Hand-over note, customer visit, assembly-line builder

They need a small six-axis industrial arm to load machines and assemble parts, two shifts a day. They and two similar accounts would bring us to 1,200 arms a year.

**What it must do**
- Carry 7 kg, with the wrist centre reaching 905 mm from the base axis.
- Allow load moments of 16.2 N m about forearm roll, 16.2 N m about wrist bend and 6.86 N m about tool rotation.
- Move every axis at 220°/s or more, and the tool at 500°/s.
- Swing 300° at the base, bend the wrist 100° each way and turn the tool 600°, end to end.
- Repeat within ±0.05 mm.
- Hold its pose when power is cut, and know its position when power returns.

**What it must fit**
- Pedestals with four M10 bolts on a 160 mm square and two 6 mm pins, 184 mm apart and 66 mm ahead of the base axis.
- Grippers to ISO 9409-1-31.5-4-M5.
- A machine window 140 mm square. The wrist, and 75 mm of forearm behind its bend axis, must pass through it with the forearm level and centred.
- Our existing 200 V controller cabinet, connected at the rear.
- At most 60 kg, for their hoist and travelling tables.

**At the forearm** they want ten signal lines, air for three double-acting devices, and one constant air line. Supply is 0.2 to 0.39 MPa, 0.49 at most. Nothing may hang outside the arm between base and forearm, because hoses have snagged before.

**Surroundings:** dry factory hall, 5 to 40 °C, some dust, no washing down. ISO 10218-1 applies.

**Cost:** €9,000 works cost, without the controller.

**Our means:** we assemble, wire and test in house. Around us are the usual machine shops, foundries, forges, sheet-metal and plastics firms, rubber and extrusion suppliers, printing bureaus, platers, and makers of gears and motors.

# The design

**What full reach asks of the axes**

I number the axes J1 to J6 from the base. A lower arm of 445 mm, a forearm of 430 mm set 20 mm off the elbow axis, and a J2 axis 30 mm ahead of J1 give 30 + 445 + √(430² + 20²) = 905.5 mm.

J2 has the worst static load. The 16.2 N m allowed at the wrist lets the payload's centre lie 16.2 / 69 = 0.235 m beyond the bend axis, so it gives 69 N × 1.11 m = 77 N m. The links beyond J2 are estimated at 27 kg, centred 0.4 m out, which adds 106 N m. The total is 183 N m. J3 has the same payload at 0.666 m and an estimated 13 kg at 0.22 m: 46 + 28 = 74 N m.

±0.05 mm at 905 mm is 11 arcseconds at J1. A planetary gear with 3 arcminutes of play would move the wrist 0.8 mm. All six axes therefore get strain-wave reducers with crossed-roller output bearings.

**Motors for load and speed**

At 70% efficiency, a 2.4 N m, 750 W motor gives J2 2.4 × 120 × 0.7 = 202 N m, rated at 200. The same motor at 100:1 gives J1 168 N m, before the losses of its belt. J3 has 400 W at 100:1 and is rated at 87 N m.

- **J4:** 150 W through a 22:40 belt and 50:1. (0.477 × 40/22 × 0.97 − 0.3) × 50 × 0.7 = 18.9 N m.
- **J5:** 100 W through a 22:25 belt and 80:1, giving 19.5 N m.
- **J6:** 100 W at 50:1. The motor could give 11 N m, but the reducer limits it to 7.

J2 is the slowest axis at 252.5°/s, which is 252.5/6 × 120 = 5,050 rpm. The motors of J4 and J5 turn fastest, at about 5,740 of their 6,000 rpm.

**Keeping the middle of J1 and J4 free for cables**

With no outside cables, the loom has to cross every joint up to the wrist. At J1 and J4 it should lie on the axis. Hollow-shaft motors would allow that, but they are special and dear. The cost aim favours solid-shaft motors beside the axis, with belts to hollow reducers. The J1 motor stands upright behind the axis on a 40:40 belt. The J4 motor lies 31.8 mm under its axis.

J2 and J3 can do without belts. A J2 motor in the turret would need 80 mm of height, where the room between floor and deck is 47 mm. I put both motors inside the barrels of the moving links, in line with their reducers. The loom passes beside the encoder through an 82 mm hub bore.

**Forks that open on the right**

The J2 reducer's output face stands 37.5 mm beyond the arm's barrel, inside the left cheek. The barrel has only 1.5 mm of space on each side, so a one-piece fork could not be assembled. The right cheek is a separate support, bolted on after the link, at J2, J3 and J5.

Each support carries a ball bearing whose inner ring floats behind a wave spring, so the reducer alone locates the link sideways. The space outside the supports, under covers, becomes the cable way.

**A wrist that passes the window**

The J6 motor runs through the J5 axis inside the 95 mm wrist barrel, so the J5 motor must go elsewhere. Directly above the bend axis it would reach 49 + 38 = 87 mm from the centre line, and the window allows 70. Lengthwise it would need bevel gears, which add play. It lies across the forearm, with its axis 99.7 mm from J5's, and drives a belt outside the left prong, under the cover. A blister on the right cover gives room for the wrist's plugs.

**Castings light enough for the hoist**

Motors and reducers weigh about 20 kg. Roughly 20 kg of aluminium castings would become over 50 kg in iron with the same walls, so the links are A356.

Milling hollow links from billet wastes metal and hours at 1,200 a year. High-pressure dies cannot take the sand cores that these closed shapes need. Gravity dies with sand cores suit both. They ask for 1.5° of general draft, 2 mm of stock on machined faces, and nominal walls from 9 mm at the base to 5 mm at the elbow tube.

The six side covers are moulded ABS. Flat metal parts are laser cut, which needs no tooling. Pulleys, hubs and the tool flange are turned. The loop guide in the elbow has a channel that no mould could draw, so it is sintered in PA12.

**Joints that hold by friction**

The shoulder takes J2's torque through twelve M8 on a 60 mm circle. At 28 N m each clamps about 17.5 kN. With friction of 0.1 they hold 12 × 17.5 kN × 0.1 × 0.03 m = 630 N m, against a peak of 450. Twelve M6 on a 46 mm circle do the same at J3: about 300 N m against 200.

J2's 450 N m also tilts J1, whose output bearing is taken at 580 N m. Sideways force at J2, 0.21 m above that bearing, adds to this and has to be worked out before release.

**A loom that twists over length**

Across J1 the loom has 1,015 mm of free length, laid in a lap and a half in the turret: 170° / 1.015 m = 167° per metre. J4 has 925 mm, or 292° per metre. At both, wires and 4 mm hoses lie loose in grease, so each twists by itself. J5 is crossed by a flat loop of 160 mm.

Three valves and a manifold sit in the forearm, so only two hoses pass through the arm. The encoders are absolute and share three lithium cells, each with its own plug on a junction board, so that they can be changed one at a time. The loom comes in three sections that plug together under the right covers.

**Stops**

J1 meets one M8 bolt in a steel sleeve. J2 and J3 land on polyurethane pads. At J5 the J6 mount meets the forearm. J4 and J6 turn more than a full circle, so a fixed lug cannot serve them and the controller limits them.

**Building it and getting back in**

The J1 motor brings its belt in from behind, and the reducer's pulley is lowered into the loop. The shoulder is screwed down through a hatch in its deck. Arm and elbow each slide into their left cheek, then get their support. The J4 drive is built and tensioned on the bench. Wrist, tool flange and covers follow.

A lid under the elbow tube opens on the J4 belt and its tension screws. Changing a J2 or J3 motor means propping the link and removing support and hub.

In the pose drawn, the centre of gravity lies about 430 mm up. The shoulder's side pads are at 232 mm, and an arm hung from an eye there would tip over. Two 8 mm straps of S355, each on two M8, therefore take the sling's two legs at 600 mm, about 170 mm above the centre of gravity. The legs must be at least 600 mm long to pass the forearm. If one is forgotten, the arm hangs about 36° askew and bends its strap with about 345 MPa where the screw holes leave 30 of 48 mm. S355 yields at 355, so the strap must be made thicker; while it holds, the arm can't turn over. The straps go on last and come off once the arm is bolted down, as tools and hoses could catch on them. Straps and pads need a load test before release.

**Check against the brief**

- **7 kg at 905 mm:** reach met at 905.5 mm. At rest J2 carries 183 of 200 N m and J3 74 of 87, on estimated masses; continuous work at full reach is to be tested.
- **Load moments:** met at J4 and J5 on the calculated ratings, with 18.9 and 19.5 against 16.2 N m. J6 isn't shown: it has 7 against 6.86, only 2% over, and the gear maker must confirm the 7. A heat run must confirm all three.
- **Speeds:** to be tested; the drives are geared for 252.5°/s at the slowest axis and 606°/s at the tool. The gear maker has to confirm 5,050 rpm at J2, and its catalogue ratings.
- **Travel:** met, with 340° at the base, ±120° at the wrist and 720° at the tool.
- **Repeatability:** to be tested.
- **Holding and position:** every motor has a brake and an absolute encoder; holding is to be tested, and at J1, J4 and J5 it depends on the belt; a torn one at J4 or J5 can drop the load, which the risk assessment must settle.
- **Pedestal and gripper:** met, with 12 mm holes on a 160 mm square, 6 mm pin holes 184 mm apart and 66 mm ahead, and a 40 mm flange with four M5 on 31.5 mm.
- **Window:** met, about 116 mm wide and 105 mm high.
- **Controller:** 200 V motors and rear sockets; to be tested on the cabinet.
- **Mass:** met at 51 kg, or 53.5 kg on the hoist with the lifting straps.
- **Signals and air:** met in number. The constant line ends in a 6 mm port but runs in 4 mm hose, which costs flow; the buyer must say what he needs. The valves bear 0.7 MPa against 0.49, but their maker must confirm that they switch at 0.2.
- **No outside cables:** met up to the forearm.
- **Two shifts, 5 to 40 °C, dust:** to be tested, and the reducers' life worked out for the buyer's cycle. The covers have no gaskets. The J4 loom twists by up to 270° each way, so it needs a cycle test before release.
- **ISO 10218-1:** missed at J1's stop; the rest is to be assessed with the controller. The J1 bolt ends a slow overrun, not a runaway at full speed. Before release, a stronger stop with a damper must replace it. Its stroke, and its force on base, shoulder and reducer, have to be worked out for 7 kg at full reach and 285°/s; it may use up part of the 40° of travel that J1 has to spare. The model still has the M8 bolt.
- **€9,000:** not costed. Solid-shaft motors, gravity castings and laser-cut plates serve it; shortened motor shafts and reducer housings made to order work against it.

Two more weak spots remain. J3's front pad lands on the service lid, which is therefore 3 mm S355, at an estimated 290 MPa of the 355 it yields at. Full-speed landings on the stops of J2, J3 and J5 are still to be worked out before release. The lower arm's J2 hub ring may hold a shrinkage cavity, so the first castings are X-rayed; if one shows, the ring needs a feeding pad like the elbow's.

design.py (build123d, millimetres) builds the pieces and their assembly, and ends with product, the parts list, where each made piece names the folder of its shop programs. Its other words: bodies: what moves as one, the first standing still; joins: how the copies of a body hold; joints: a tree, each at 0 in the pose drawn; couples: gears, screws, belts and cables; order: each copy with the way it comes from, and how far; show: about six seconds of the product at work; stands: false if it is held, hung or bolted down; mounted: what a wall, door or bench holds; yearly: how many are made in a year; spec: the ratings, loads, sizes and flows of such a product; drives: what moves each axis; tools: tool points with their payload; harnesses: wires and cables with their ends, holds and runs, cut to length. Part 1 of 5:

FILE: design.py
"""Six-axis industrial arm: 7 kg payload, 905 mm reach.

Each link is drawn in its own frame, with the lower arm upright and the forearm level: x forward, y to the robot's left, z up.
The reducers of J2, J3 and J5 sit in the left cheeks; the right cheeks are bolted supports that carry the cables.
"""
import math
from bisect import bisect
from collections import defaultdict, namedtuple
from functools import cache
from itertools import accumulate

from build123d import *


# ---------------------------------------------------------------- axes
J2_X, J2_Z = 30, 395
LOWER_ARM = 445
ELBOW_RISE = 20
FOREARM = 430
FLANGE_X = 80
J4_SEAM = 287
FORK = 60  # half the gap of the J2 and J3 forks
BARREL = 58.5  # half the width of the links between them
ANGLE = {"J1": 0, "J2": -24, "J3": 132, "J4": 0, "J5": 47, "J6": 0}
# The controller's limits keep each axis in its range. Just beyond them J1 meets its stop bolt, J2 and J3 their pads, and the J6 mount the forearm.
# Zeros are set on machined faces: J1 by the shoulder's side pad, J2 by the arm's rear pad, J3 by the top pads, J4 by the port face, J5 and J6 by the flange and its pin hole.
RANGE = {"J1": (-170, 170), "J2": (-100, 135), "J3": (-136, 153), "J4": (-270, 270), "J5": (-120, 120), "J6": (-360, 360)}

FOOT = Rot(0, 0, -90)
ARM = FOOT * Pos(J2_X, 0, J2_Z) * Rot(0, ANGLE["J2"], 0)
FORE = ARM * Pos(0, 0, LOWER_ARM) * Rot(0, ANGLE["J3"] - 90, 0) * Pos(0, 0, ELBOW_RISE)
HAND = FORE * Pos(FOREARM, 0, 0) * Rot(0, ANGLE["J5"], 0)
CENTRE, J2_AT, J3_ON_ARM, J3_AT, J5_AT = (0, 0), (J2_X, J2_Z), (0, LOWER_ARM), (0, -ELBOW_RISE), (FOREARM, 0)

# ---------------------------------------------------------------- shop sizes
DRAFT, LEAST_DRAFT = math.tan(math.radians(1.5)), math.tan(math.radians(0.6))
SHUT_OFF = math.tan(math.radians(3.5))  # the lean of edges where the halves of a mould or die shut on each other
STOCK = 2  # left on cast faces that are machined
SEAT_STOCK = 1  # the same under screw heads
PRINT = 20  # length of core prints
RIB = 6
LEAD_IN = 0.5
EDGE_BREAK = 0.25  # milled round the machined faces of the castings
CAST_BEVEL = STOCK + 0.5  # cast round those that are milled with a cutter's side: what is left of it breaks their edge
PIPE_THREAD = 13.157  # ISO 7-1 Rc1/4
PITCH = {2: 0.4, 2.5: 0.45, 3: 0.5, 4: 0.7, 5: 0.8, 6: 1, 8: 1.25, 10: 1, 12: 1, PIPE_THREAD: 1.337}  # M10 and M12 are the fine threads of fittings
CLEAR = {2: 2.4, 2.5: 2.9, 3: 3.4, 4: 4.5, 5: 5.5, 6: 6.6, 8: 9}
HEAD = {2: 3.8, 2.5: 4.5, 3: 5.5, 4: 7, 5: 8.5, 6: 10, 8: 13}
COUNTERBORE = {2.5: 5.5, 3: 6, 4: 8, 5: 9.5, 6: 11}
COUNTERSINK = {3: 6.9}

# ---------------------------------------------------------------- bought drives
# Their makers supply them to order: catalogue gear sets in housings for this arm, and short built-in motors with standard flanges,
# shortened shafts and shaft seals. Teeth, rollers, diaphragms, windings and the motors' own bearings and seals are left out
# Strain-wave units, measured from the back of the flange: flange and its thickness, body and its length, output and its face,
# rear pilot and its length, flexspline, through bore, the two bolt circles (diameter, count, thread, first angle), width of the teeth,
# depth of the cup, and the crossed-roller race, which lies round the cup (roller circle, level, half height).
# J5 has the flat gear set of its size, the others the long one. From back to output face the units measure 62, 48, 39, 48, 20.5 and 25.
Reducer = namedtuple("Reducer", "flange thick body nose output face pilot back spline hollow bolts out_bolts teeth cup race")
REDUCER = {
    "J1": Reducer(142, 26, 120, 33, 100, 51, 110, 11, 81, 36, (132, 12, 5, 0), (66, 8, 8, 22.5), 14, 38, (111, 22, 4.5)),  # it bears 580 N m of tilt
    "J2": Reducer(142, 12, 110, 35, 90, 39, 110, 9, 81, 0, (128, 12, 5, 15), (60, 12, 8, 15), 14, 38, (96, 19, 4)),
    "J3": Reducer(110, 10, 86, 23, 72, 27, 80, 12, 64, 0, (98, 10, 5, 0), (46, 12, 6, 15), 10, 30, (77, 9, 3)),
    "J4": Reducer(90, 20, 68, 33, 48, 36, 66, 12, 51, 21, (80, 8, 4, 22.5), (38, 6, 4, 30), 7.5, 26, (64, 14, 3)),
    "J5": Reducer(90, 4, 77, 8, 64, 12, 70, 8.5, 51, 0, (84, 12, 3, 11), (54, 6, 4, 90), 6, 11, (68, 2.5, 1.6)),
    "J6": Reducer(65, 10, 53, 14, 40, 11, 42, 14, 35.5, 0, (59.5, 14, 3, 0), (14, 6, 2.5, 0), 6, 20, (46, 6, 2.5)),
}
# An input shaft behind a belt runs in two ball bearings (bore, outside, width): 6809, 6706 and 688. The hollow shafts have a lip seal
# outside each bearing, which shuts the grease off from belt and cables; the bearings of J5 have rubbing seals of their own.
INPUT_BEARING = {"J1": (45, 58, 7), "J4": (30, 37, 4), "J5": (8, 16, 5)}
INPUT_COVER, INPUT_SEAL = {"J1": 13, "J4": 10, "J5": 2.5}, 4
# Servo motors: frame, size over its corners, bolt circle and thread, pilot, shaft and its length, key, flange,
# length of the stator, diameter and length of the brake and of the encoder.
Motor = namedtuple("Motor", "frame corners circle screw pilot shaft reach key flange stator brake encoder")
MOTOR_750 = Motor(80, 103, 90, 5, 70, 19, 24, 6, 8.5, 64, (62, 28), (44, 20))
MOTOR_400 = Motor(60, 80, 70, 4, 50, 14, 18, 5, 6.5, 50, (54, 25), (44, 18))
MOTOR_100 = Motor(38, 51, 46, 3, 30, 8, 13, 3, 5, 40, (36, 19), (36, 18))
MOTOR_150 = MOTOR_100._replace(stator=52)
MOTOR_SPIGOT, PILOT_PLAY = 4, 0.03
MOTOR = {"J1": MOTOR_750, "J2": MOTOR_750, "J3": MOTOR_400, "J4": MOTOR_150, "J5": MOTOR_100, "J6": MOTOR_100}
BIG_BEARING, SMALL_BEARING = (90, 115, 13), (40, 50, 6)  # 6818 and 6708: bore, outside, width
# The outer rings are bonded, as a press fit in aluminium lets go when warm; the inner rings float on their journals behind a wave spring.
BOND_GAP, JOURNAL_PLAY, WAVE_GAP = 0.04, 0.02, FORK - BARREL
WAVE_SPRING = {BIG_BEARING: (6, 0.8, 3.5), SMALL_BEARING: (5, 0.5, 2.5)}  # waves, strip and free height: they press with 360 N and 90 N
# A support is centred by its bearing as its screws are tightened: its dowels only guide it on.
DOWEL_PRESS, DOWEL_FLOAT = 0.03, 0.4
# What a round dowel or a pilot has centred is clocked by diamond pins, whose two lands stand across the line to that centre
DIAMOND_PLAY, DIAMOND_LAND = 0.02, 1 / 3  # off the head's diameter; the width of a land as a share of it
O_CORD, O_GROOVE = 1.5, 1.2


# ================================================================ modelling tools
# A face of a link is named by its outward way ("+Y") and its level on that axis; points on it are the other two coordinates.
def way_of(way):
    return Vector(*(float(way[0] + "1") * (axis == way[1]) for axis in "XYZ"))


def point(way, level, at=CENTRE):
    return Vector(*{"X": (level, at[0], at[1]), "Y": (at[0], level, at[1]), "Z": (at[0], at[1], level)}[way[1]])


def spot(way, level, at=CENTRE, turn=0):
    """A place on a face, z along its way; x lies at the angle turn among the face's points."""
    return Location(Plane(point(way, level, at), point(way, 0, polar(1, turn)), way_of(way)))


def angle_of(at, centre):
    return math.degrees(math.atan2(at[1] - centre[1], at[0] - centre[0]))


def polar(radius, angle, at=CENTRE):
    return at[0] + radius * math.cos(math.radians(angle)), at[1] + radius * math.sin(math.radians(angle))


def ring(circle, count, first=0, at=CENTRE):
    return [polar(circle / 2, first + 360 * k / count, at) for k in range(count)]


def bolt_circle(bolts, at=CENTRE):
    return ring(bolts[0], bolts[1], bolts[3], at)


def motor_holes(motor, at=CENTRE):
    return ring(motor.circle, 4, 45, at)


def grid(across, high, at=CENTRE):
    return [(at[0] + u * across / 2, at[1] + v * high / 2) for u, v in ((1, 1), (-1, 1), (-1, -1), (1, -1))]


def oblong(u0, u1, v0, v1, radius=0):
    return [(u0, v0, radius), (u1, v0, radius), (u1, v1, radius), (u0, v1, radius)]


def beside(at, points):
    return [(at[0] + u, at[1] + v, *rest) for u, v, *rest in points]


def corners(outline, grow=0):
    """An outline of points (u, v, corner radius), grown all round: for each corner its point, or the start, middle and end of its arc."""
    spots = [Vector(p[0], p[1]) for p in outline]
    sense = math.copysign(1, sum(a.cross(b).Z for a, b in zip(spots, spots[1:] + spots[:1])))
    out = []
    for k, p in enumerate(spots):
        a, b = (spots[k - 1] - p).normalized(), (spots[(k + 1) % len(spots)] - p).normalized()
        half, inward, convex = math.acos(a.dot(b)) / 2, (a + b).normalized(), math.copysign(1, sense * b.cross(a).Z)
        p = p - inward * (convex * grow / math.sin(half))
        radius = max(outline[k][2] + convex * grow, 0.3) if any(outline[k][2:]) else 0
        leg = radius / math.tan(half)
        out.append([p + a * leg, p + inward * (radius / math.sin(half) - radius), p + b * leg] if radius else [p])
    return [[(v.X, v.Y) for v in corner] for corner in out]


def contour(way, level, outline, grow=0):
    bends = [[point(way, level, p) for p in corner] for corner in corners(outline, grow)]
    edges = []
    for corner, following in zip(bends, bends[1:] + bends[:1]):
        edges += [Edge.make_three_point_arc(*corner)] if len(corner) > 1 else []
        edges += [Edge.make_line(corner[-1], following[0])] if (corner[-1] - following[0]).length > 1e-6 else []
    return Wire(edges)


def prism(axis, start, end, outline, grow=0, draft=0):
    """An outline drawn out along an axis; with draft it widens toward the end."""
    way = "+" + axis
    foot = contour(way, start, outline, grow)
    if draft:
        return Solid.make_loft([foot, contour(way, end, outline, grow + draft * abs(end - start))], ruled=True)
    return Solid.extrude(Face(foot), point(way, end - start))


def turned(profile):
    """A solid of revolution about z from points (diameter, z)."""
    return Solid.revolve(Face(Wire.make_polygon([(d / 2, 0, z) for d, z in profile])), 360, Axis.Z)


def disc(axis, start, end, d, at=CENTRE, draft=0):
    high = abs(end - start)
    return spot("+-"[end < start] + axis, start, at, 7) * turned([(0, 0), (d, 0), (d + 2 * draft * high, high), (0, high)])


def quarter(row, end, side, knee):
    """Flank, corner and crown of a skin's section, from the parting to the middle of one side."""
    tips = Vector(row[0], 0, row[1]), Vector(row[2], 0, row[3])
    middle, half, width = (tips[0] + tips[1]) / 2, (tips[0] - tips[1]).length / 2, row[4 if side > 0 else 5]
    lean, drop, blend = row[6 + 3 * end:9 + 3 * end]
    at = lambda u, y: middle + (tips[end] - middle) * (u / half) + Vector(0, side * y, 0)
    bend, corner = at(half - DRAFT * knee * (width - drop), knee * (width - drop)), at(half - lean, width - drop)
    brow = at(ROUND * (half - lean), width)
    a, b = (corner + (p - corner).normalized() * blend for p in (bend, brow))
    return [(tips[end], bend, a) if knee == ROUND else (tips[end], bend, bend, a), (a, corner, b), (b, brow, at(0, width))]


def run_of(row, knee, quarters):
    curves = []
    for end, side, back in quarters:
        part = quarter(row, end, side, knee)
        curves += [c[::-1] for c in part[::-1]] if back else part
    return [Edge.make_bezier(*c) for c in curves]


def even(rows):
    """Rows at even steps, on curves that pass through the given ones and never overshoot them."""
    steps = [(math.dist(a[:2], b[:2]) + math.dist(a[2:4], b[2:4])) / 2 for a, b in zip(rows, rows[1:])]
    rates = [[(v - u) / h for u, v in zip(a, b)] for a, b, h in zip(rows, rows[1:], steps)]
    slopes = [rates[0], *([2 * p * q / (p + q) if p * q > 0 else 0 for p, q in zip(a, b)] for a, b in zip(rates, rates[1:])), rates[-1]]
    run, count, out = [0, *accumulate(steps)], max(round(sum(steps) / 22), 4), []
    for i in range(count + 1):
        k = min(bisect(run, run[-1] * i / count), len(steps)) - 1
        t, h = (run[-1] * i / count - run[k]) / steps[k], steps[k]
        out.append([(1 + 2 * t) * (1 - t) ** 2 * a + t * (1 - t) ** 2 * h * p + t * t * (3 - 2 * t) * b + t * t * (t - 1) * h * q
                    for a, b, p, q in zip(rows[k], rows[k + 1], slopes[k], slopes[k + 1])])
    return out


def inner(row, wall):
    x0, z0, x1, z1, left, right, *shape = row
    share = wall / math.hypot(x1 - x0, z1 - z0)
    dx, dz, shrink = (x1 - x0) * share, (z1 - z0) * share, 1 - wall / left
    shape = [max(v - 0.3 * wall, 1) if k % 3 == 2 else v * shrink for k, v in enumerate(shape)]
    return [x0 + dx, z0 + dz, x1 - dx, z1 - dz, left - wall, right - wall, *shape]


ROUND, SQUARE = 0.366, 0.85  # where a flank begins to turn in


@cache
def skin(rows, wall=0, barrels=(), knee=ROUND):
    """A link's outer body, or with a wall the room in it. A row is the section between two points of the side outline:
    (x, z, x, z, left width, right width, then for each of the two edges: lean of the flank, drop of the crown, blend).
    barrels: the rows (0, -1) that are closed by half a turn about their middle."""
    rows = even([inner(row, wall) if wall else row for row in rows])
    body = Solid.make_loft([Wire(run_of(row, knee, ((0, 1, 0), (1, 1, 1), (1, -1, 0), (0, -1, 1)))) for row in rows])
    faces = list(body.faces())
    for k in barrels:
        edges = run_of(rows[k], knee, ((0, -1, 1), (0, 1, 0)))
        middle = Vector(rows[k][0] + rows[k][2], 0, rows[k][1] + rows[k][3]) / 2
        onward = Vector(0, 1, 0).cross(Vector(rows[k][0], 0, rows[k][1]) - middle).dot(middle - body.center())
        faces.remove(min((f for f in faces if len(f.edges()) > 4), key=lambda f: (f.center() - middle).length))
        faces += [Face.revolve(edge, 180, Axis(middle, (0, onward, 0))) for edge in edges]
    return Solid(Shell(faces)) if barrels else body


# Machined features. The piece is modelled from them, and its programs are written from them.
Flat = namedtuple("Flat", "name way level outline rise", defaults=[6])  # all that stands above the level, within the outline
Bore = namedtuple("Bore", "name way level at d depth fit", defaults=[False])  # a fit has a lead-in
Journal = namedtuple("Journal", "name way level at d depth")
Drilled = namedtuple("Drilled", "name way level points d depth")  # through, or flat-bottomed
Tapped = namedtuple("Tapped", "name way level points d depth")
Reamed = namedtuple("Reamed", "name way level points d depth")
LeadIn = namedtuple("LeadIn", "name way level at d")  # at the far end of a bore that is cut from the other side
BackFace = namedtuple("BackFace", "name way level at stations d depth")  # behind a wall, by a disc cutter that enters through the bore at "at"
BackSpot = namedtuple("BackSpot", "name way level holes bore d depth")  # spot faces at the far end of holes, cut through them
Countersunk = namedtuple("Countersunk", "name way level points d depth mouth")


def pilot_hole(cut):
    """Diameter and depth of the drill that goes before a tap or reamer."""
    return (round((cut.d - PITCH[cut.d]) * 20 + 0.01) / 20, cut.depth + 2 * PITCH[cut.d]) if isinstance(cut, Tapped) else (round(cut.d - 0.2, 1), cut.depth + 1)


def cutters(cut):
    if isinstance(cut, Flat):
        return [prism(cut.way[1], cut.level, cut.level + float(cut.way[0] + "1") * cut.rise, cut.outline)]
    if isinstance(cut, LeadIn):
        return [spot(cut.way, cut.level, cut.at, 11) * turned([(0, 0.2), (cut.d + 2 * LEAD_IN + 0.4, 0.2), (cut.d - 0.4, -LEAD_IN - 0.2), (0, -LEAD_IN - 0.2)])]
    d, depth = cut.d, cut.depth
    if isinstance(cut, BackFace):
        sweeps = [(angle_of(at, cut.at), math.dist(at, cut.at) + d / 2) for at in cut.stations]
        return [spot(cut.way, cut.level, cut.at, turn) * prism("Z", 0, -depth, [(0, -d / 2), (far, -d / 2, d / 2), (far, d / 2, d / 2), (0, d / 2)]) for turn, far in sweeps]
    if isinstance(cut, BackSpot):
        return [spot(cut.way, cut.level, at) * disc("Z", 0, -depth, d) for at in cut.holes]
    if isinstance(cut, Countersunk):
        profile = [(0, 0.1), (cut.mouth + 0.2, 0.1), (d, (d - cut.mouth) / 2), (d, -depth), (0, -depth)]
    elif isinstance(cut, Journal):
        profile = [(d - 2 * LEAD_IN - 2, 1), (d + 32.5, 1), (d + 32.5, -depth), (d, -depth), (d, -LEAD_IN)]
    elif isinstance(cut, Bore) and cut.fit:
        profile = [(0, 0.4), (d + 2 * LEAD_IN + 0.8, 0.4), (d, -LEAD_IN), (d, -depth), (0, -depth)]
    elif isinstance(cut, (Bore, Drilled)):
        profile = [(0, 0.1), (d, 0.1), (d, -depth), (0, -depth)]
    else:
        core, deep = pilot_hole(cut)
        profile = [(0, 0.1), (d, 0.1), (d, -depth), (core, -depth), (core, -deep), (0, -deep - 0.18 * core)]
    tool = turned(profile)
    return [spot(cut.way, cut.level, at, 11) * tool for at in (cut.points if hasattr(cut, "points") else [cut.at])]


def machine(cuts):
    """Cuts the features into the piece that is being built: faces first, then seats, then holes."""
    for kinds in ((Flat, BackFace, BackSpot), (Bore, Journal), (LeadIn, Drilled, Countersunk, Tapped, Reamed)):
        tools = [tool for cut in cuts if isinstance(cut, kinds) for tool in cutters(cut)]
        if tools:
            add(tools, mode=Mode.SUBTRACT)


def machined_casting(pattern, cores, cuts):
    with BuildPart() as link:
        add(pattern)
        for core in cores:
            add(core, mode=Mode.SUBTRACT)
        machine(cuts)
    return link.part


def motor_gland(way, level, at, motor):
    """The O-ring rides in on the motor's spigot."""
    return [Bore("motor O-ring gland", way, level, at, motor.pilot + 2 * O_CORD + 1, O_GROOVE),
            LeadIn("motor pilot", way, level - float(way[0] + "1") * O_GROOVE, at, motor.pilot)]


def sunk_holes(name, way, level, points, screw, sink, through):
    return [Drilled(name, way, level, points, CLEAR[screw], through), Drilled(name + " counterbores", way, level, points, COUNTERBORE[screw], sink)]


# A cover is gated under the front of its rim. The vestige lies in a pocket of the seat, which ends under the wall, so the seam stays shut
GATE_POCKET, GATE_POCKET_DEEP = oblong(0, 14, -7, 7, 2.5), 0.8


def gate_pocket(way, seat, at):
    return Flat("gate pocket", way, seat - float(way[0] + "1") * GATE_POCKET_DEEP, beside(at, GATE_POCKET))


# Stop pads lie half sunk in cast pockets. A seat is the middle of the pocket's floor (x, z) and its tilt toward +x.
STOP_PAD = (16, 40, 10)
STOP_PAD_OUTLINE = oblong(-STOP_PAD[0] / 2, STOP_PAD[0] / 2, -STOP_PAD[1] / 2, STOP_PAD[1] / 2, 0.5)


def pad_place(seat):
    return Pos(seat[0], 0, seat[1]) * Rot(0, seat[2], 0)


def pad_pockets(seats):
    return [pad_place(seat) * prism("Z", 0, STOP_PAD[2] + 2, STOP_PAD_OUTLINE, 0.5, DRAFT) for seat in seats]


def pad_bosses(seats):
    return [pad_place(seat) * prism("Z", -6, 4, STOP_PAD_OUTLINE, 4, 0.5) for seat in seats]


def make_stop_pad():
    with BuildPart() as pad:
        with BuildSketch():
            Rectangle(*STOP_PAD[:2])
        extrude(amount=STOP_PAD[2])
    return pad.part


# ================================================================ base
FOOT_SIZE, FOOT_RADIUS, FOOT_EDGE, FOOT_TOP, BOLT_SEAT = 200, 20, 20, 29, 14
FOOT_BOLTS, FOOT_PINS = grid(160, 160), [(66, 92), (66, -92)]  # four M10 and two pins of 6
FOOT_HOLE, FOOT_SPOT = 12, 20.5  # spot-faced for ISO 7092 washers
FOOT_OUTLINE = [p for k in range(4) for p in ((*polar(FOOT_SIZE / 2, 90 * k), 0), (*polar(138, 45 + 90 * k), FOOT_RADIUS))]
BASE_D, TURRET_D, BASE_TOP, TURRET_Z = 196, 220, 197, 198  # the seam's middle lies at 197.5
BASE_SLOPE = (TURRET_D - BASE_D) / 2 / (BASE_TOP - FOOT_TOP)
NAMEPLATE_X, NAMEPLATE_Z = (-36, 36), (40, 114)
BASE_WALL, DECK_UNDER, J1_SEAT = 9, 152, 164
BOX_BACK, STOP_AT = -155, (-120, 0)  # the shoulder's lug meets the stop a degree beyond J1's range
BOX_BEVEL = BOX_BACK - STOCK + CAST_BEVEL
BOX_ROWS = ((-60, 196, -60, 1, 68, 68, 3, 0.2, 6, 2, 0.2, 4),
            (-115, 194, -115, 1.5, 66.5, 66.5, 3, 0.2, 6, 2, 0.2, 4),
            (BOX_BEVEL, 187.5, BOX_BEVEL, 2, 65.5, 65.5, 3, 0.2, 6, 2, 0.2, 4))
BOX_BLEND = ((12, 67.5, 25), (172, 67.1, 25), (187, 66.4, 1))  # height, half the width of the box, radius
BOX_CORNER = [(-122, 4, 0), (-110, 24, 20), (-95, 56, 4), (-122, 56, 0)]  # cored out between the box and the cone
PANEL_WINDOW = oblong(-52, 52, 13, 171, 8)
PANEL_SCREWS = [(y, z) for y in (-58, 58) for z in (11, 66, 122, 177)] + [(-19, 177), (19, 177)]
BOTTOM_D, BOTTOM_SEAT, BOTTOM_SCREWS = 184, 6, ring(172, 6, 30)
# The harness is tied to a bridge across the open underside, so that the bottom plate is only a lid
BRIDGE_X, BRIDGE_END, BRIDGE_HALF, BRIDGE_THICK = -30, 85.5, 7, 3
BRIDGE_TOP, BRIDGE_SCREWS = BOTTOM_SEAT + BRIDGE_THICK + 0.5, [(BRIDGE_X, side * (BRIDGE_END - BRIDGE_HALF)) for side in (1, -1)]
BASE_FIXTURE = ring(REDUCER["J1"].bolts[0], 4, 15)
# Two pads under the deck carry the J1 motor and take its heat; a third is the earth point
DECK_PAD_Z, DECK_PAD = DECK_UNDER - 2, [(-43, 37, 3), (-74, 37, 3), (-74, 52, 3), (-30, 52, 2), (-30, 48, 2)]
J1_PLATE_SCREWS, BASE_EARTH = grid(18, 90, (-52, 0)), polar(64, 255)
BASE_CUTS = [
    Drilled("fixture holes", "+Z", J1_SEAT + STOCK, BASE_FIXTURE, CLEAR[5], 15),
    Flat("mounting face", "-Z", 0, oblong(-102, 102, -102, 102)),
    Bore("bottom plate recess", "-Z", 0, CENTRE, BOTTOM_D + 1, BOTTOM_SEAT),
    *[Bore("foot bolt hole", "-Z", 0, at, FOOT_HOLE, BOLT_SEAT + 2) for at in FOOT_BOLTS],
    BackSpot("foot bolt seats", "-Z", BOLT_SEAT, FOOT_BOLTS, FOOT_HOLE, FOOT_SPOT, 3),
    Reamed("locating holes", "-Z", 0, FOOT_PINS, 6, BOLT_SEAT + 2),
    Tapped("bottom plate threads", "-Z", BOTTOM_SEAT, BOTTOM_SCREWS, 4, 7),
    *[Bore("bridge seat", "-Z", BOTTOM_SEAT, (x, y - math.copysign(inward, y)), 2 * BRIDGE_HALF + 2, BRIDGE_TOP - BOTTOM_SEAT) for x, y in BRIDGE_SCREWS for inward in (6, 0)],
    Tapped("bridge threads", "-Z", BRIDGE_TOP, BRIDGE_SCREWS, 3, 6),
    Flat("top rim", "+Z", BASE_TOP, oblong(-142, 112, -112, 112)),
    Bore("J1 flange seat", "+Z", J1_SEAT + STOCK, CENTRE, REDUCER["J1"].flange + 18, STOCK),
    Bore("J1 pilot", "+Z", J1_SEAT, CENTRE, REDUCER["J1"].pilot, J1_SEAT - DECK_UNDER + 1, True),
    Tapped("J1 flange threads", "+Z", J1_SEAT, bolt_circle(REDUCER["J1"].bolts), 5, J1_SEAT - DECK_UNDER + 2),
    BackFace("pads under the deck", "+Z", DECK_PAD_Z, CENTRE, [polar(42, 145), polar(42, -145)], 100, 4),
    Tapped("motor plate and earth threads", "+Z", J1_SEAT, J1_PLATE_SCREWS + [BASE_EARTH], 4, J1_SEAT - DECK_PAD_Z + 2),
    Tapped("stop bolt thread", "+Z", BASE_TOP, [STOP_AT], 8, 14),
    Flat("panel face", "-X", BOX_BACK, oblong(-68, 68, 0, 190)),
    Tapped("panel threads", "-X", BOX_BACK, PANEL_SCREWS, 4, 8),
]


def box_blend(side):
    """The fillet between the cone and a side of the rear box; it runs out into the box's rounded edge."""
    wires = []
    for z, half, radius in BOX_BLEND:
        cone = BASE_D / 2 + BASE_SLOPE * (z - FOOT_TOP)
        angle = 180 - math.degrees(math.asin(half / cone))
        x, y = polar(cone, angle)
        outline = [(x - 14, y - 0.6, 0), (x, y, radius), (*polar(cone, angle - 8), 0), (x + 4, y - 6, 0)]
        wires.append(contour("+Z", z, [(u, side * v, r) for u, v, r in outline]))
    return Solid.make_loft(wires, ruled=True)


@cache
def base_pattern():
    with BuildPart() as pattern:
        add(prism("Z", -STOCK, FOOT_EDGE, FOOT_OUTLINE))
        add(prism("Z", FOOT_EDGE, FOOT_TOP, FOOT_OUTLINE, draft=-1.5))
        for side in (1, -1):
            for x0, x1 in ((54, 120), (-120, -66)):
                add(prism("Y", side * 66, side * 105, oblong(x0, x1, BOLT_SEAT + SEAT_STOCK + 0.4, 50, 3), draft=DRAFT), mode=Mode.SUBTRACT)
        add(disc("Z", 10, BASE_TOP + STOCK, BASE_D - 2 * BASE_SLOPE * (FOOT_TOP - 10), draft=BASE_SLOPE))
        add(skin(BOX_ROWS))
        _, top, _, bottom, *shape = inner(BOX_ROWS[-1], CAST_BEVEL)
        add(skin((BOX_ROWS[-1], (BOX_BACK - STOCK, top, BOX_BACK - STOCK, bottom, *shape))))
        add([box_blend(side) for side in (1, -1)])
        add(disc("Z", 185, BASE_TOP + STOCK - 0.5, 42, (STOP_AT[0] + 2, 0), draft=-0.2))
    return pattern.part


@cache
def base_cores():
    with BuildPart() as core:
        low, high, neck = BASE_D - 2 * BASE_WALL, TURRET_D - 2 * BASE_WALL, REDUCER["J1"].pilot - 2 * STOCK
        add(Rot(0, 0, 20) * turned([(0, -PRINT), (160, -PRINT), (160, 18), (low - 10, 18), (low, 24), (high - 7, DECK_UNDER - 5), (high - 17, DECK_UNDER),
                                    (neck, DECK_UNDER), (neck, J1_SEAT + STOCK), (high - 14, J1_SEAT + STOCK), (high - 4, J1_SEAT + 7),
                                    (high - 2, BASE_TOP + PRINT), (0, BASE_TOP + PRINT)]))
        with BuildPart():
            add(prism("Y", -59, 59, [(-50, 10.5, 6), (-50, DECK_UNDER + 0.5, 6), (-116, DECK_UNDER + 0.5, 6), (-116, 180, 6), (BOX_BACK + 12, 180, 5), (BOX_BACK + 12, 10.5, 5)]))
            fillet(edges().filter_by(Axis.Y, reverse=True), 4)
        add(prism("X", BOX_BACK + 14, BOX_BACK - PRINT, PANEL_WINDOW))
        add([prism("Z", DECK_UNDER - 6, 179, [(x, side * y, r) for x, y, r in BOX_CORNER]) for side in (1, -1)])
        add(disc("Z", 176, 190, 20, STOP_AT), mode=Mode.SUBTRACT)
        rib = prism("Y", -RIB / 2, RIB / 2, [(81, 16), (92, 16), (104, DECK_UNDER + 2), (71, DECK_UNDER + 2), (83, 110, 60)])
        add([Rot(0, 0, angle) * rib for angle in range(-90, 91, 45)], mode=Mode.SUBTRACT)
        add([prism("Z", DECK_PAD_Z - STOCK, DECK_UNDER + 2, [(x, side * y, r) for x, y, r in DECK_PAD]) for side in (1, -1)], mode=Mode.SUBTRACT)
        add(disc("Z", DECK_PAD_Z - STOCK, DECK_UNDER + 2, 13, BASE_EARTH), mode=Mode.SUBTRACT)
    return [core.part]


def make_base():
    return machined_casting(base_pattern(), base_cores(), BASE_CUTS)


# ================================================================ shoulder
SUPPORT_FACE = -75  # where the right covers sit
SHOULDER_SPLIT, SHOULDER_RIM, SHOULDER_WALL, TURRET_FLOOR, DECK_Z = -56, 102, 8, 225, 280
SHOULDER_ROWS = ((110.5, TURRET_Z - STOCK, -110.5, TURRET_Z - STOCK, 110, 110, 30, 29.5, 29, 30, 29.5, 29),
                 (108, 228, -110.5, 228, 111, 111, 31, 29, 28, 30, 29, 29),
                 (99, 262, -109, 266, 112, 112, 31, 23, 22, 32, 28, 28),
                 (92, 292, -102, 310, 114, 114, 27, 15, 16, 32, 24, 26),
                 (95.5, 318, -90, 366, 116.5, 116.5, 24, 9, 11, 29, 15, 19),
                 (104, 337, -66, 414, 117, 117, 24, 7, 8, 24.5, 8, 10),
                 (*polar(93, -30, J2_AT), *polar(93, 150, J2_AT), 117, 117, 24, 7, 8, 24, 7, 8))
SHOULDER_GAP = [(122, 234), (56, DECK_Z, 20), (-76, DECK_Z, 50), (-130, 250), (-130, 505), (140, 505), (140, 234)]
HATCH, HATCH_THICK, HATCH_SCREWS = oblong(-49, 49, -46, 46, 24), 2, grid(68, 66) + [(44.5, 0), (-44.5, 0)]
CHEEK_RELIEF = (-60, 0.12)  # behind this x the cheeks open out, with this slope, for the flare of the arm when it leans back
J2_PADS = [(82.5, 256, 39), (-74, 272.5, -14)]
PAD_Z, PAD_FACE = J2_Z - 163, 113
PAD_HOLES = [(-12.5, PAD_Z), (12.5, PAD_Z)]  # two M8 on each side, 18 deep on the left and 13 on the right
J2_SEAT = 57
J1_FACE, J2_FACE = J1_SEAT + REDUCER["J1"].face, J2_SEAT + REDUCER["J2"].face
SHOULDER_BOLTS, SHOULDER_PINS = [(64, 219), (-64, 219), (54, 254), (-60, 256)], [(58, 236), (-58, 236)]
LEFT_SHOULDER_ZONE = [(135, 400), (76, 342, 50), (-20, 342, 60), (-85, 386), (-85, 500), (135, 500)]
LEFT_SHOULDER_SCREWS = [*(polar(61.5, a, J2_AT) for a in (-20, 48, 120)), (-37, 372)]
RIGHT_SHOULDER_ZONE = [(125, 212), (25, 212, 6.5), (25, 245, 5), (-25, 245, 5), (-25, 212, 6.5), (-125, 212), (-125, 500), (125, 500)]
RIGHT_SHOULDER_SCREWS = [(35, 460), (63, 300), (69, 236), (-71, 236), (-58, 372)]
LEFT_SHOULDER_GATE, RIGHT_SHOULDER_GATE = (99.5, J2_Z), (107.5, J2_Z)
SHOULDER_BRACKET, SHOULDER_EARTH = (7, 256), (-40, 266)
BRACKET_HOLES = [(12, 0), (20, 0)]  # from the tongue


def bracket_holes(at, turn=0):
    return [polar(u, turn, at) for u, _ in BRACKET_HOLES]


SHOULDER_FIXTURE = [polar(65, a, J2_AT) for a in (-4, 68, 100, 182)]
SHOULDER_SUPPORT_FIXTURE = [(-48, 314), (-6, 308), (36, 314)]  # holes for the fixture, plugged flush
SHOULDER_CUTS = [
    Drilled("fixture holes", "+Y", SHOULDER_RIM + STOCK, SHOULDER_FIXTURE, CLEAR[5], 29),
    Flat("underside", "-Z", TURRET_Z, oblong(-114, 128, -60, 114)),
    Bore("J1 output pilot", "-Z", TURRET_Z, CENTRE, REDUCER["J1"].output, J1_FACE - TURRET_Z, True),
    Drilled("J1 output holes", "-Z", J1_FACE, bolt_circle(REDUCER["J1"].out_bolts), CLEAR[8], 13),
    Flat("cover seat", "+Y", SHOULDER_RIM, LEFT_SHOULDER_ZONE, 18),
    gate_pocket("+Y", SHOULDER_RIM, LEFT_SHOULDER_GATE),
    Drilled("J2 output holes", "+Y", SHOULDER_RIM, bolt_circle(REDUCER["J2"].out_bolts, J2_AT), CLEAR[8], 12),
    Drilled("grease plug hole", "+Y", SHOULDER_RIM, [J2_AT], 18, 12),
    Tapped("cover threads", "+Y", SHOULDER_RIM, LEFT_SHOULDER_SCREWS, 3, 7),
    Flat("support face", "-Y", SHOULDER_SPLIT, oblong(-100, 100, 194, 290)),
    Flat("J1 screw seat", "-Y", 39, oblong(-49, 49, TURRET_FLOOR, TURRET_FLOOR + 23, 10.5), 96),
    Bore("reducer nose room", "-Y", J2_FACE - 3 - STOCK, J2_AT, REDUCER["J2"].body + 3, STOCK),
    Bore("J2 output pilot", "-Y", J2_FACE - 3, J2_AT, REDUCER["J2"].output, 3, True),
    Tapped("support threads", "-Y", SHOULDER_SPLIT, SHOULDER_BOLTS, 6, 14),
    Reamed("support dowel holes", "-Y", SHOULDER_SPLIT, SHOULDER_PINS, 5 - DOWEL_PRESS, 6),
    Flat("pad face", "+Y", PAD_FACE, oblong(-28, 28, PAD_Z - 15, PAD_Z + 15)),
    Tapped("pad threads", "+Y", PAD_FACE, PAD_HOLES, 8, 18),
    Tapped("hatch threads", "+Z", DECK_Z - HATCH_THICK, HATCH_SCREWS, 3, 8),
]
SHOULDER_SUPPORT_CUTS = [
    Drilled("fixture holes", "+Y", -FORK, SHOULDER_SUPPORT_FIXTURE, CLEAR[5], 8),
    Flat("joint face", "+Y", SHOULDER_SPLIT, oblong(-100, 100, 194, 290)),
    Bore("bearing seat", "+Y", -FORK, J2_AT, BIG_BEARING[1] + BOND_GAP, BIG_BEARING[2], True),
    Bore("bearing shoulder", "+Y", -FORK - BIG_BEARING[2], J2_AT, BIG_BEARING[1] - 6, 5),
    Drilled("dowel holes", "+Y", SHOULDER_SPLIT, SHOULDER_PINS, 5 + DOWEL_FLOAT, 7),
    Flat("cover seat", "-Y", SUPPORT_FACE, RIGHT_SHOULDER_ZONE, 42),
    gate_pocket("-Y", SUPPORT_FACE, RIGHT_SHOULDER_GATE),
    *sunk_holes("bolt holes", "-Y", SUPPORT_FACE, SHOULDER_BOLTS, 6, 9, 20),
    Tapped("cover threads", "-Y", SUPPORT_FACE, RIGHT_SHOULDER_SCREWS + bracket_holes(SHOULDER_BRACKET), 3, 7),
    Tapped("earth thread", "-Y", SUPPORT_FACE, [SHOULDER_EARTH], 4, 8),
    Flat("pad face", "-Y", -PAD_FACE, oblong(-30, 30, 194, 250)),
    Tapped("pad threads", "-Y", -PAD_FACE, PAD_HOLES, 8, 13),
]


def shoulder_skin(wall=0):
    return skin(SHOULDER_ROWS, wall, (-1,))


@cache
def shoulder_gap():
    """The room between the cheeks, above the turret's deck."""
    with BuildPart() as gap:
        add(prism("Y", -2 * FORK, 2 * FORK, SHOULDER_GAP))
        cheek = [(150, FORK, 0), (CHEEK_RELIEF[0], FORK, 100), (CHEEK_RELIEF[0] - 80, FORK + 80 * CHEEK_RELIEF[1], 0)]
        add(prism("Z", 200, 520, cheek + [(x, -y, r) for x, y, r in cheek[::-1]]), mode=Mode.INTERSECT)
        fillet([e for e in gap.edges() if abs(e.center().Y) > FORK - 1 and 235 < e.center().Z < DECK_Z + 1], 7)
    return gap.part


def reducer_room(reducer, seat, at):
    """The recess in a left cheek that a reducer and the heads of its screws turn in."""
    wide, step = reducer.flange + 6, reducer.thick + 7
    return spot("+Y", seat, at, 5) * turned([(0, 0), (wide + 1, 0), (wide, step - 2), (wide - 4, step), (reducer.body + 6, step),
                                             (reducer.body + 4, reducer.face - 3 - STOCK), (0, reducer.face - 3 - STOCK)])


@cache
def shoulder_pattern():
    with BuildPart() as pattern:
        add(shoulder_skin())
        add(prism("Y", SHOULDER_SPLIT - STOCK, -130, oblong(-150, 150, 150, 550)), mode=Mode.SUBTRACT)
        add(prism("Y", SHOULDER_RIM + STOCK, 125, LEFT_SHOULDER_ZONE, -STOCK, DRAFT), mode=Mode.SUBTRACT)
        add(prism("Y", 100, PAD_FACE + STOCK, oblong(-25, 25, PAD_Z - 12.5, PAD_Z + 12.5, 12), draft=-DRAFT))
        lug = [(100, TURRET_Z + 1), (126, TURRET_Z + 1, 1), (126, 219, 3), (112, 226, 12), (100, 238)]  # the J1 stop
        for side in (1, -1):
            add(prism("Y", 0, side * 8, lug, draft=-DRAFT))
            add(Solid.make_loft([contour("+Y", side * 8, lug, -8 * DRAFT),
                                 contour("+Y", side * 12, [(x - 5 * (x > 100), *rest) for x, *rest in lug], -0.6)], ruled=True))
    return pattern.part


@cache
def shoulder_cores():
    with BuildPart() as gap:
        add(shoulder_gap())
        add(reducer_room(REDUCER["J2"], J2_SEAT, J2_AT))
        add(prism("Z", DECK_Z - HATCH_THICK, DECK_Z + 5, HATCH, 0.5))
        add(pad_pockets(J2_PADS))
    with BuildPart() as room:
        under = DECK_Z - SHOULDER_WALL
        add(prism("Y", SHOULDER_SPLIT + 12, 120, [(115, 206), (115, 229), (53, under, 12), (-74, under, 42), (-120, 246), (-120, 206)]))
        cheek, seat = FORK + SHOULDER_WALL, SHOULDER_RIM - SHOULDER_WALL
        add(prism("X", -120, 120, [(cheek, 225), (125, 225), (125, 334), (seat, 334, 4), (seat, 364, 5), (cheek, 364, 5)]))
        add(shoulder_skin(SHOULDER_WALL), mode=Mode.INTERSECT)
        add(spot("+Y", 0, J2_AT, 90) * turned([(0, FORK), (164, FORK), (162, 80), (154, 84), (136, 85), (130, 125), (0, 125)]), mode=Mode.SUBTRACT)
        add(disc("Z", 200, TURRET_FLOOR + STOCK, 132, draft=-0.37), mode=Mode.SUBTRACT)
        add(pad_bosses(J2_PADS), mode=Mode.SUBTRACT)
        add(prism("Y", 89, 120, oblong(-23, 23, 200, PAD_Z + 11, 8)), mode=Mode.SUBTRACT)
        add([prism("X", x - RIB / 2, x + RIB / 2, [(56, 204), (115, 204), (115, 300), (98, 300), (86, 236, 40)]) for x in (-36, 36)], mode=Mode.SUBTRACT)
        window = [(-46, TURRET_FLOOR + 3, 9), (46, TURRET_FLOOR + 3, 9), (46, 240, 9), (34, under - 2, 9), (-46, under - 2, 9)]
        add(prism("Y", SHOULDER_SPLIT + 16, SHOULDER_SPLIT - PRINT, window, draft=-DRAFT))
        recess = REDUCER["J1"].output - 2 * STOCK
        add(turned([(0, TURRET_Z - PRINT), (recess, TURRET_Z - PRINT), (recess, J1_FACE - STOCK), (30, J1_FACE - STOCK), (30, TURRET_FLOOR - 6),
                    (46, TURRET_FLOOR + 4), (46, 260), (82, 260), (82, DECK_Z - HATCH_THICK), (0, DECK_Z - HATCH_THICK)]))
    return [gap.part, room.part]


def make_shoulder():
    return machined_casting(shoulder_pattern(), shoulder_cores(), SHOULDER_CUTS)


def support_pattern(body, gap, split, zone, centre, window, pockets, extra=(), low=0):
    """A right cheek as cast: a slice of the link's skin with the bearing's eye, a window for the cables and lightening pockets."""
    face = SUPPORT_FACE - STOCK
    with BuildPart() as pattern:
        add(body)
        add(prism("Y", split + STOCK, -130, oblong(-160, 160, low, 560), draft=-DRAFT), mode=Mode.INTERSECT)
        add(gap, mode=Mode.SUBTRACT)
        add(prism("Y", face, -125, zone, -STOCK, DRAFT), mode=Mode.SUBTRACT)
        for solid in extra:
            add(solid)
        add(disc("Y", -FORK + 1, face - 1, BIG_BEARING[1] - 10, centre, DRAFT), mode=Mode.SUBTRACT)
        add(prism("Y", face, split + 5, window, draft=DRAFT), mode=Mode.SUBTRACT)
        for pocket in pockets:
            add(prism("Y", -FORK - 7, face - 1, pocket, draft=0.2), mode=Mode.SUBTRACT)
    return pattern.part


@cache
def shoulder_support_gap():
    """The right side of the room between the cheeks, which a step of the die forms: its floor leans, so that the halves shut at an angle."""
    with BuildPart() as gap:
        add(shoulder_gap())
        add(prism("Y", SHOULDER_SPLIT + 2 * STOCK, SUPPORT_FACE, SHOULDER_GAP, draft=-SHUT_OFF), mode=Mode.INTERSECT)
    return gap.part


@cache
def shoulder_support_pattern():
    pad = prism("Y", -104, -PAD_FACE - STOCK, oblong(-26, 26, 216, 246, 6), draft=-DRAFT)
    hollow = prism("Y", -94, SHOULDER_SPLIT + 5, oblong(-17, 17, 210, 237, 6), draft=0.05)
    return support_pattern(shoulder_skin() - hollow, shoulder_support_gap(), SHOULDER_SPLIT, RIGHT_SHOULDER_ZONE, J2_AT,
                           oblong(-24, SHOULDER_BRACKET[0] + 7, 230, 271, 6), [oblong(-62, 50, 282, 326, 10)], [pad], TURRET_Z)


def make_shoulder_support():
    return machined_casting(shoulder_support_pattern(), [], SHOULDER_SUPPORT_CUTS)


# ================================================================ lower arm
ARM_SPLIT, ARM_RIM, ARM_WALL, SUPPORT_FOOT = -55, 90, 7, 122
ARM_SEAT_WALL = 8  # under the left cover
ARM_ROWS = ((85, 0, -85, 0, BARREL, BARREL, 2.5, 0.2, 3, 2.5, 0.2, 3),
            (80, 30, -86.5, 30, BARREL, BARREL, 3.5, 0.2, 4, 5, 0.2, 5),
            (68, 60, -88, 60, BARREL, BARREL, 6, 0.2, 5, 8, 0.2, 6),
            (54.5, 100, -89.5, 106, BARREL, BARREL, 7, 0.3, 5, 11, 0.3, 7),
            (49, 128, -90.5, 145, 63, 63, 6, 1.5, 6, 12, 2, 8),
            (46.5, 160, -91, 194, 80, 81, 5, 3, 7, 12, 5, 10),
            (45.5, 200, -88, 248, 96, 97, 5, 5, 8, 12, 8, 11),
            (47, 255, -84, 298, 101.5, 102.5, 5, 7, 9, 11, 8, 12),
            (55.5, 330, -80.5, 352, 102, 103, 6, 8, 11, 9, 8, 12),
            (67, 395, -78, 402, 102, 103, 7, 8, 12, 8, 8, 12),
            (*polar(76, -6, J3_ON_ARM), *polar(76, 174, J3_ON_ARM), 102, 103, 7, 8, 12, 7, 8, 12))
ARM_PAD_X, ARM_PAD = -93, oblong(-24, 24, 168, 192, 11)
HUB_D, HUB_THICK, HUB_SCREWS = 134, 8, (121, 6, 4, 0)
J2_MOTOR_FACE, J3_MOTOR_FACE, J3_SEAT = 40, 37, 55
J3_FACE = J3_SEAT + REDUCER["J3"].face
ARM_BOLTS, ARM_PINS = [(-68, 214), (26, 204), (-36, 268), (18, 262), (-4, 298)], [(-73, 180), (29, 180)]
ARM_BRACKET, ARM_CLIP_AT, ARM_EARTHS = (-13, 218), (-16, 338), [(-60, 256), (24, 280)]
TIE_BAR_Z, BAY_TIE_Z = (143, 153), 248  # the harness is tied to a bar across the side window, and ahead of the board
J3_PADS = [(13, 277.5, 64), (-43.5, 271.5, -48)]
LEFT_ARM_ZONE = [(95, 206), (-15, 238, 260), (-120, 320), (-120, 540), (95, 540)]
BAY_SCREWS = [(42, 343), (-63, 372)]
LEFT_ARM_SCREWS = [*ring(118, 4, 0, J3_ON_ARM)[:3], (27, 240), (-65, 299), *BAY_SCREWS]
RIGHT_ARM_ZONE = [(-120, 212), (100, 148), (100, 540), (-120, 540)]
RIGHT_ARM_SCREWS = [(63.5, LOWER_ARM), (-63.5, LOWER_ARM), (33, 236), (-70, 299)]
LEFT_ARM_GATE, RIGHT_ARM_GATE = (65.5, LOWER_ARM), (68.5, LOWER_ARM)
PRONG_FLOOR, BOARD_Y, CLIP_Y = 66, 72, 70
BOARD_AT, BOARD_SIZE, BOARD_HOLES = (-14, 304), (60, 30), (52, 22)
CELL_AT, CELL_STEP = (-12, 364), 18
CLIP_SCREWS = [(CELL_AT[0] + k * CELL_STEP, CELL_AT[1]) for k in (-1, 0, 1)]
LEDGE_Y, CELL_LEDGE = 79, oblong(-38, 14, 346, 350, 1.5)  # the cells stand between this ledge and the end of their bay


def barrel_cuts(joint, seat, motor_face, at):
    """Seats of a barrel that holds a reducer on its left, the motor inside and the support hub on its right."""
    reducer, motor = REDUCER[joint], MOTOR[joint]
    return [Bore("reducer flange seat", "+Y", BARREL + 0.5, at, reducer.flange + 2, BARREL + 0.5 - seat),
            Bore("reducer pilot", "+Y", seat, at, reducer.pilot, reducer.back + 0.2, True),
            Bore("motor pilot", "+Y", seat - reducer.back - 0.2, at, motor.pilot, seat - reducer.back - motor_face + 3, True),
            Tapped("reducer threads", "+Y", seat, bolt_circle(reducer.bolts, at), 5, 15),
            Tapped("motor threads", "+Y", seat - reducer.back - 0.2, motor_holes(motor, at), motor.screw, seat - reducer.back - motor_face + 4),
            Bore("hub seat", "-Y", -BARREL, at, HUB_D, HUB_THICK, True),
            Bore("motor seat", "-Y", motor_face - STOCK, at, motor.corners + 2, STOCK),
            *motor_gland("-Y", motor_face, at, motor),
            Tapped("hub threads", "-Y", HUB_THICK - BARREL, bolt_circle(HUB_SCREWS, at), 4, 11)]


def barrel_core(joint, seat, motor_face, at):
    """Adds the two side walls' bosses and openings to the core that is being built. The left wall is dished for the reducer."""
    reducer = REDUCER[joint]
    add(disc("Y", seat - 12, FORK, reducer.flange + 2, at, 0.3), mode=Mode.SUBTRACT)
    add(disc("Y", motor_face - STOCK, seat - 10, reducer.pilot + 10, at, 0.5), mode=Mode.SUBTRACT)
    add(disc("Y", seat - reducer.back + STOCK, BARREL + PRINT - 1, reducer.pilot - 2 * STOCK, at, -DRAFT))
    add(disc("Y", -41, -FORK, HUB_D + 10, at, 0.3), mode=Mode.SUBTRACT)
    add(disc("Y", 0, BARREL + PRINT, MOTOR[joint].pilot - 2, at, -DRAFT))
    add(disc("Y", -30, -BARREL - PRINT, 111, at, -DRAFT))


# Lugs are cast on both sides for the mill's vises and cut off flush, under the shoulder's cheeks, the support and the cover
LUG_HALF, LUG_TOP = 18, {"+Y": 105, "-Y": -66}
BARREL_LUGS = [oblong(-LUG_HALF, LUG_HALF, *z, 2) for z in ((-80, -73), (74, 86))]
PRONG_LUG, RIDGE_LUG = oblong(-LUG_HALF, LUG_HALF, 494, 508, 2), oblong(-LUG_HALF, LUG_HALF, 268, 282, 2)
ARM_SUPPORT_FIXTURE = [(-47, 324), (22, 324), (-46, 366), (30, 366)]  # holes for the fixture, plugged flush

ARM_CUTS = [
    *barrel_cuts("J2", J2_SEAT, J2_MOTOR_FACE, CENTRE),
    Flat("cover seat", "+Y", ARM_RIM, LEFT_ARM_ZONE, 16),
    gate_pocket("+Y", ARM_RIM, LEFT_ARM_GATE),
    Drilled("J3 output holes", "+Y", ARM_RIM, bolt_circle(REDUCER["J3"].out_bolts, J3_ON_ARM), CLEAR[6], 12),
    Bore("grease plug hole", "+Y", ARM_RIM, J3_ON_ARM, 18, 11.5),
    Drilled("tie holes", "+Y", ARM_RIM, [(-14.5, BAY_TIE_Z), (-5.5, BAY_TIE_Z)], CLEAR[4], 9),
    Tapped("cover threads", "+Y", ARM_RIM, LEFT_ARM_SCREWS, 3, 7),
    Tapped("board threads", "+Y", BOARD_Y, grid(*BOARD_HOLES, BOARD_AT), 3, 6),
    Tapped("cell clip threads", "+Y", CLIP_Y, CLIP_SCREWS, 3, 6),
    Flat("support face", "-Y", ARM_SPLIT, oblong(-110, 70, SUPPORT_FOOT - 0.5, 340), 12),
    Bore("reducer nose room", "-Y", J3_FACE - 3 - STOCK, J3_ON_ARM, REDUCER["J3"].body + 3, STOCK),
    Bore("J3 output pilot", "-Y", J3_FACE - 3, J3_ON_ARM, REDUCER["J3"].output, 3, True),
    Tapped("support threads", "-Y", ARM_SPLIT, ARM_BOLTS, 6, 14),
    Reamed("support dowel holes", "-Y", ARM_SPLIT, ARM_PINS, 5 - DOWEL_PRESS, 6),
    Flat("pad face", "-X", ARM_PAD_X, oblong(-30, 30, 160, 200)),
    *[Flat(name, way, side * BARREL, oblong(-25, 25, *z), 50) for name, way, side in (("left lug", "+Y", 1), ("right lug", "-Y", -1)) for z in ((-90, -68), (68, 90))],
]
ARM_SUPPORT_CUTS = [
    Drilled("fixture holes", "+Y", -FORK, ARM_SUPPORT_FIXTURE, CLEAR[5], 8),
    Flat("joint face", "+Y", ARM_SPLIT, oblong(-95, 55, 118, 330)),
    Bore("bearing seat", "+Y", -FORK, J3_ON_ARM, BIG_BEARING[1] + BOND_GAP, BIG_BEARING[2], True),
    Bore("bearing shoulder", "+Y", -FORK - BIG_BEARING[2], J3_ON_ARM, BIG_BEARING[1] - 6, 5),
    Drilled("dowel holes", "+Y", ARM_SPLIT, ARM_PINS, 5 + DOWEL_FLOAT, 7),
    Flat("cover seat", "-Y", SUPPORT_FACE, RIGHT_ARM_ZONE, 14),
    gate_pocket("-Y", SUPPORT_FACE, RIGHT_ARM_GATE),
    *sunk_holes("bolt holes", "-Y", SUPPORT_FACE, ARM_BOLTS, 6, 10, 21),
    Tapped("cover threads", "-Y", SUPPORT_FACE, RIGHT_ARM_SCREWS + bracket_holes(ARM_BRACKET), 3, 7),
    Tapped("clip and earth threads", "-Y", SUPPORT_FACE, [ARM_CLIP_AT, *ARM_EARTHS], 4, 8.5),
]


def arm_skin(wall=0):
    return skin(ARM_ROWS, wall, (0, -1))


@cache
def arm_gap(wall=0):
    """The room between the prongs: a ridge with a scoop on each side, which the forearm folds into."""
    wires = []
    for angle in range(-72, 73, 18):
        y, lift = math.sin(math.radians(angle)) / math.sin(math.radians(72)), (1 - math.cos(math.radians(angle))) / (1 - math.cos(math.radians(72)))
        front, rear = (54 + 6 * lift, 130 + 100 * lift), (-112, 196 + 22 * lift)
        outline = [front, (4 - 4 * lift, 329, 20), rear, (-112, 545), (100, 545), (100, front[1])]
        wires.append(contour("+Y", y * (FORK + wall), outline, wall))
    return Solid.make_loft(wires)


@cache
def arm_pattern():
    with BuildPart() as pattern:
        add(arm_skin())
        add(prism("Y", ARM_SPLIT - STOCK, -120, oblong(-150, 150, SUPPORT_FOOT + 1, 560), draft=DRAFT), mode=Mode.SUBTRACT)
        add(prism("Y", ARM_RIM + STOCK, 110, LEFT_ARM_ZONE, -STOCK, DRAFT), mode=Mode.SUBTRACT)
        add(prism("X", ARM_PAD_X + 6, ARM_PAD_X - STOCK, ARM_PAD))
        chamfer(pattern.faces().sort_by(Axis.X)[0].edges(), CAST_BEVEL)
        for way, foot, lugs in (("+Y", BARREL - 2, BARREL_LUGS), ("+Y", ARM_RIM, [PRONG_LUG]), ("-Y", 2 - BARREL, [*BARREL_LUGS, RIDGE_LUG])):
            add([prism("Y", LUG_TOP[way], foot, lug, draft=LEAST_DRAFT) for lug in lugs])
    return pattern.part


@cache
def arm_cores():
    with BuildPart() as gap:
        add(arm_gap())
        add(reducer_room(REDUCER["J3"], J3_SEAT, J3_ON_ARM))
        add(pad_pockets(J3_PADS))
    with BuildPart() as room:
        add(arm_skin(ARM_WALL))
        ridge_end = PRONG_FLOOR - ARM_WALL
        add(prism("X", -120, 120, [(-70, -100), (110, -100), (110, 290), (ridge_end, 290), (ridge_end, 330), (ARM_SPLIT + 12, 330), (ARM_SPLIT + 12, 118), (-70, 95)]),
            mode=Mode.INTERSECT)
        add(prism("Y", ARM_RIM - ARM_SEAT_WALL, 120, LEFT_ARM_ZONE, ARM_WALL), mode=Mode.SUBTRACT)
        add(arm_gap(ARM_WALL), mode=Mode.SUBTRACT)
        add([prism("X", x - RIB / 2, x + RIB / 2, [(47, 58), (85, 58), (85, 180), (70, 180), (38, 130, 40), (38, 76, 20)]) for x in (-30, 16)], mode=Mode.SUBTRACT)
        barrel_core("J2", J2_SEAT, J2_MOTOR_FACE, CENTRE)
        add(pad_bosses(J3_PADS), mode=Mode.SUBTRACT)
        add(prism("X", ARM_PAD_X + 17, ARM_PAD_X, oblong(ARM_SPLIT, -10, 150, 178, 3)), mode=Mode.SUBTRACT)  # a pad that feeds the support's face
        window = [(-60, 136, 10), (16, 136, 10), (14, 236, 10), (-6, 258, 10), (-44, 250, 10), (-56, 215, 10)]
        add(prism("Y", ARM_SPLIT + 16, ARM_SPLIT - PRINT, window, draft=-DRAFT))
        add(prism("X", -65, 21, oblong(ARM_SPLIT + 4, ARM_SPLIT + 11, *TIE_BAR_Z, 3)), mode=Mode.SUBTRACT)
        bay = [(18, 243, 8), (32, 270, 8), (44, 379, 8), (-60, 379, 8), (-57, 286, 8), (-12, 254, 30)]
        add(prism("Y", PRONG_FLOOR, ARM_RIM + PRINT, bay, draft=-DRAFT))
        for at in grid(*BOARD_HOLES, BOARD_AT):
            add(disc("Y", BOARD_Y, FORK, 8, at, 0.1), mode=Mode.SUBTRACT)
        add([disc("Y", ARM_RIM + PRINT + 1, FORK, 9, at, DRAFT) for at in BAY_SCREWS], mode=Mode.SUBTRACT)
        for at in CLIP_SCREWS:
            add(disc("Y", CLIP_Y, FORK, 10, at, 0.1), mode=Mode.SUBTRACT)
        add(prism("Y", LEDGE_Y, FORK, CELL_LEDGE, draft=DRAFT), mode=Mode.SUBTRACT)
    return [gap.part, room.part]


def make_lower_arm():
    return machined_casting(arm_pattern(), arm_cores(), ARM_CUTS)


@cache
def arm_support_pattern():
    return support_pattern(arm_skin(), arm_gap(), ARM_SPLIT, RIGHT_ARM_ZONE, J3_ON_ARM, oblong(-42, ARM_BRACKET[0] + 7, 193, 252, 8),
                           [[(-62, 312, 10), (-25, 312, 10), (-25, 378, 10), (-60, 378, 10)], [(-7, 312, 10), (36, 312, 10), (46, 378, 10), (-7, 378, 10)]],
                           low=SUPPORT_FOOT)


def make_arm_support():
    return machined_casting(arm_support_pattern(), [], ARM_SUPPORT_CUTS)


# ================================================================ elbow and its tube
TUBE_SEAM, ELBOW_WALL, TUBE_WALL, PAD_TOP = 108, 6, 5, 55
SEAM_ROW = (57, 57, 11, 0.2, 3, 14, 0.2, 3)
ELBOW_ROWS = ((0, 54, 0, -94, BARREL, BARREL, 2.5, 0.2, 2, 2.5, 0.2, 2),
              (30, 54, 30, -89, BARREL, BARREL, 7, 0.2, 3, 7, 0.2, 3),
              (65, 54, 65, -78, 57.5, 57.5, 11, 0.2, 3, 14, 0.2, 3),
              (TUBE_SEAM + STOCK, 54, TUBE_SEAM + STOCK, -67.6, *SEAM_ROW))
TUBE_ROWS = ((TUBE_SEAM - STOCK, 54, TUBE_SEAM - STOCK, -68.3, *SEAM_ROW),
             (150, 54, 150, -62.5, 57, 56.5, 11, 0.2, 3, 13, 0.2, 3),
             (215, 54, 215, -59, 57, 55.5, 11, 0.2, 3, 12, 0.2, 3),
             (J4_SEAM + STOCK, 53, J4_SEAM + STOCK, -56, 57, 53, 10, 0.2, 3, 11, 0.2, 3))
ELBOW_PAD, TUBE_PAD = [(50, -35), (50, 35)], [(214.5, -25), (214.5, 25)]  # M5, 12 and 11 deep
TUBE_BOLTS, TUBE_PINS, TUBE_FLANGE, J4_SEAT = grid(76, 76), [(-46, -15), (46, -15)], 10, 234
# The J4 drive is built on its carrier and goes into the tube from the front, the motor through a notch under the reducer
CARRIER_FLANGE, CARRIER_D, MOTOR_NOTCH = 6, 72, oblong(-21.5, 21.5, -52.3, -10, 4)
CARRIER_SEAT = J4_SEAT - CARRIER_FLANGE
J4_TUBE_BOLTS = ring(*REDUCER["J4"].bolts[:2], REDUCER["J4"].bolts[3] - 90)[1:-1]
J4_FACE = J4_SEAT + REDUCER["J4"].face
ELBOW_TURN, ELBOW_EARTH = -45, (14, -35)
ELBOW_BRACKET = polar(7, ELBOW_TURN)
# The loom's first bend behind J4 lies in a half ring, which slides into a pocket of the elbow; the windows of both flanges open out for it
LOOP_AT, LOOP_RADIUS, LOOP_CHANNEL, LOOP_SIZE, LOOP_MOUTH = (TUBE_SEAM - 0.5, 1, 21), 43, (10.4, 11.5), 14.5, 6
LOOP_LUG, LOOP_SCREW = 4, (LOOP_AT[1], LOOP_AT[2] + 15)
LOOP_SEAT = 57
ELBOW_WINDOW = [(22, 42, 6), (31, 29, 3), (51.5, 29, 2), (51.5, 13, 2), (40, 13, 2), (34, -5, 6), (15, -5, 3), (5, -15, 3), (5, -52, 6), (-20, -52, 6), (-36, -24, 6),
                (-38, 13, 2), (-49.5, 13, 2), (-49.5, 29, 2), (-31, 29, 3), (-22, 42, 6)]
TUBE_WINDOW = [(22, 42, 6), (31, 29, 3), (51, 29, 5), (51, 9, 5), (38, -2, 6), (38, -22, 6), (24, -36, 6), (24, -56, 4)]
# A flush lid under the tube opens on the J4 belt, its tension screws, the motor's plugs, the loom and the tube's own screws
# It is of steel, as the front stop pad of J3 lands on it
LID_PLACE = Pos(176, 0, -61) * Rot(0, -3, 0) * Rot(180, 0, 0)  # the middle of its outer face
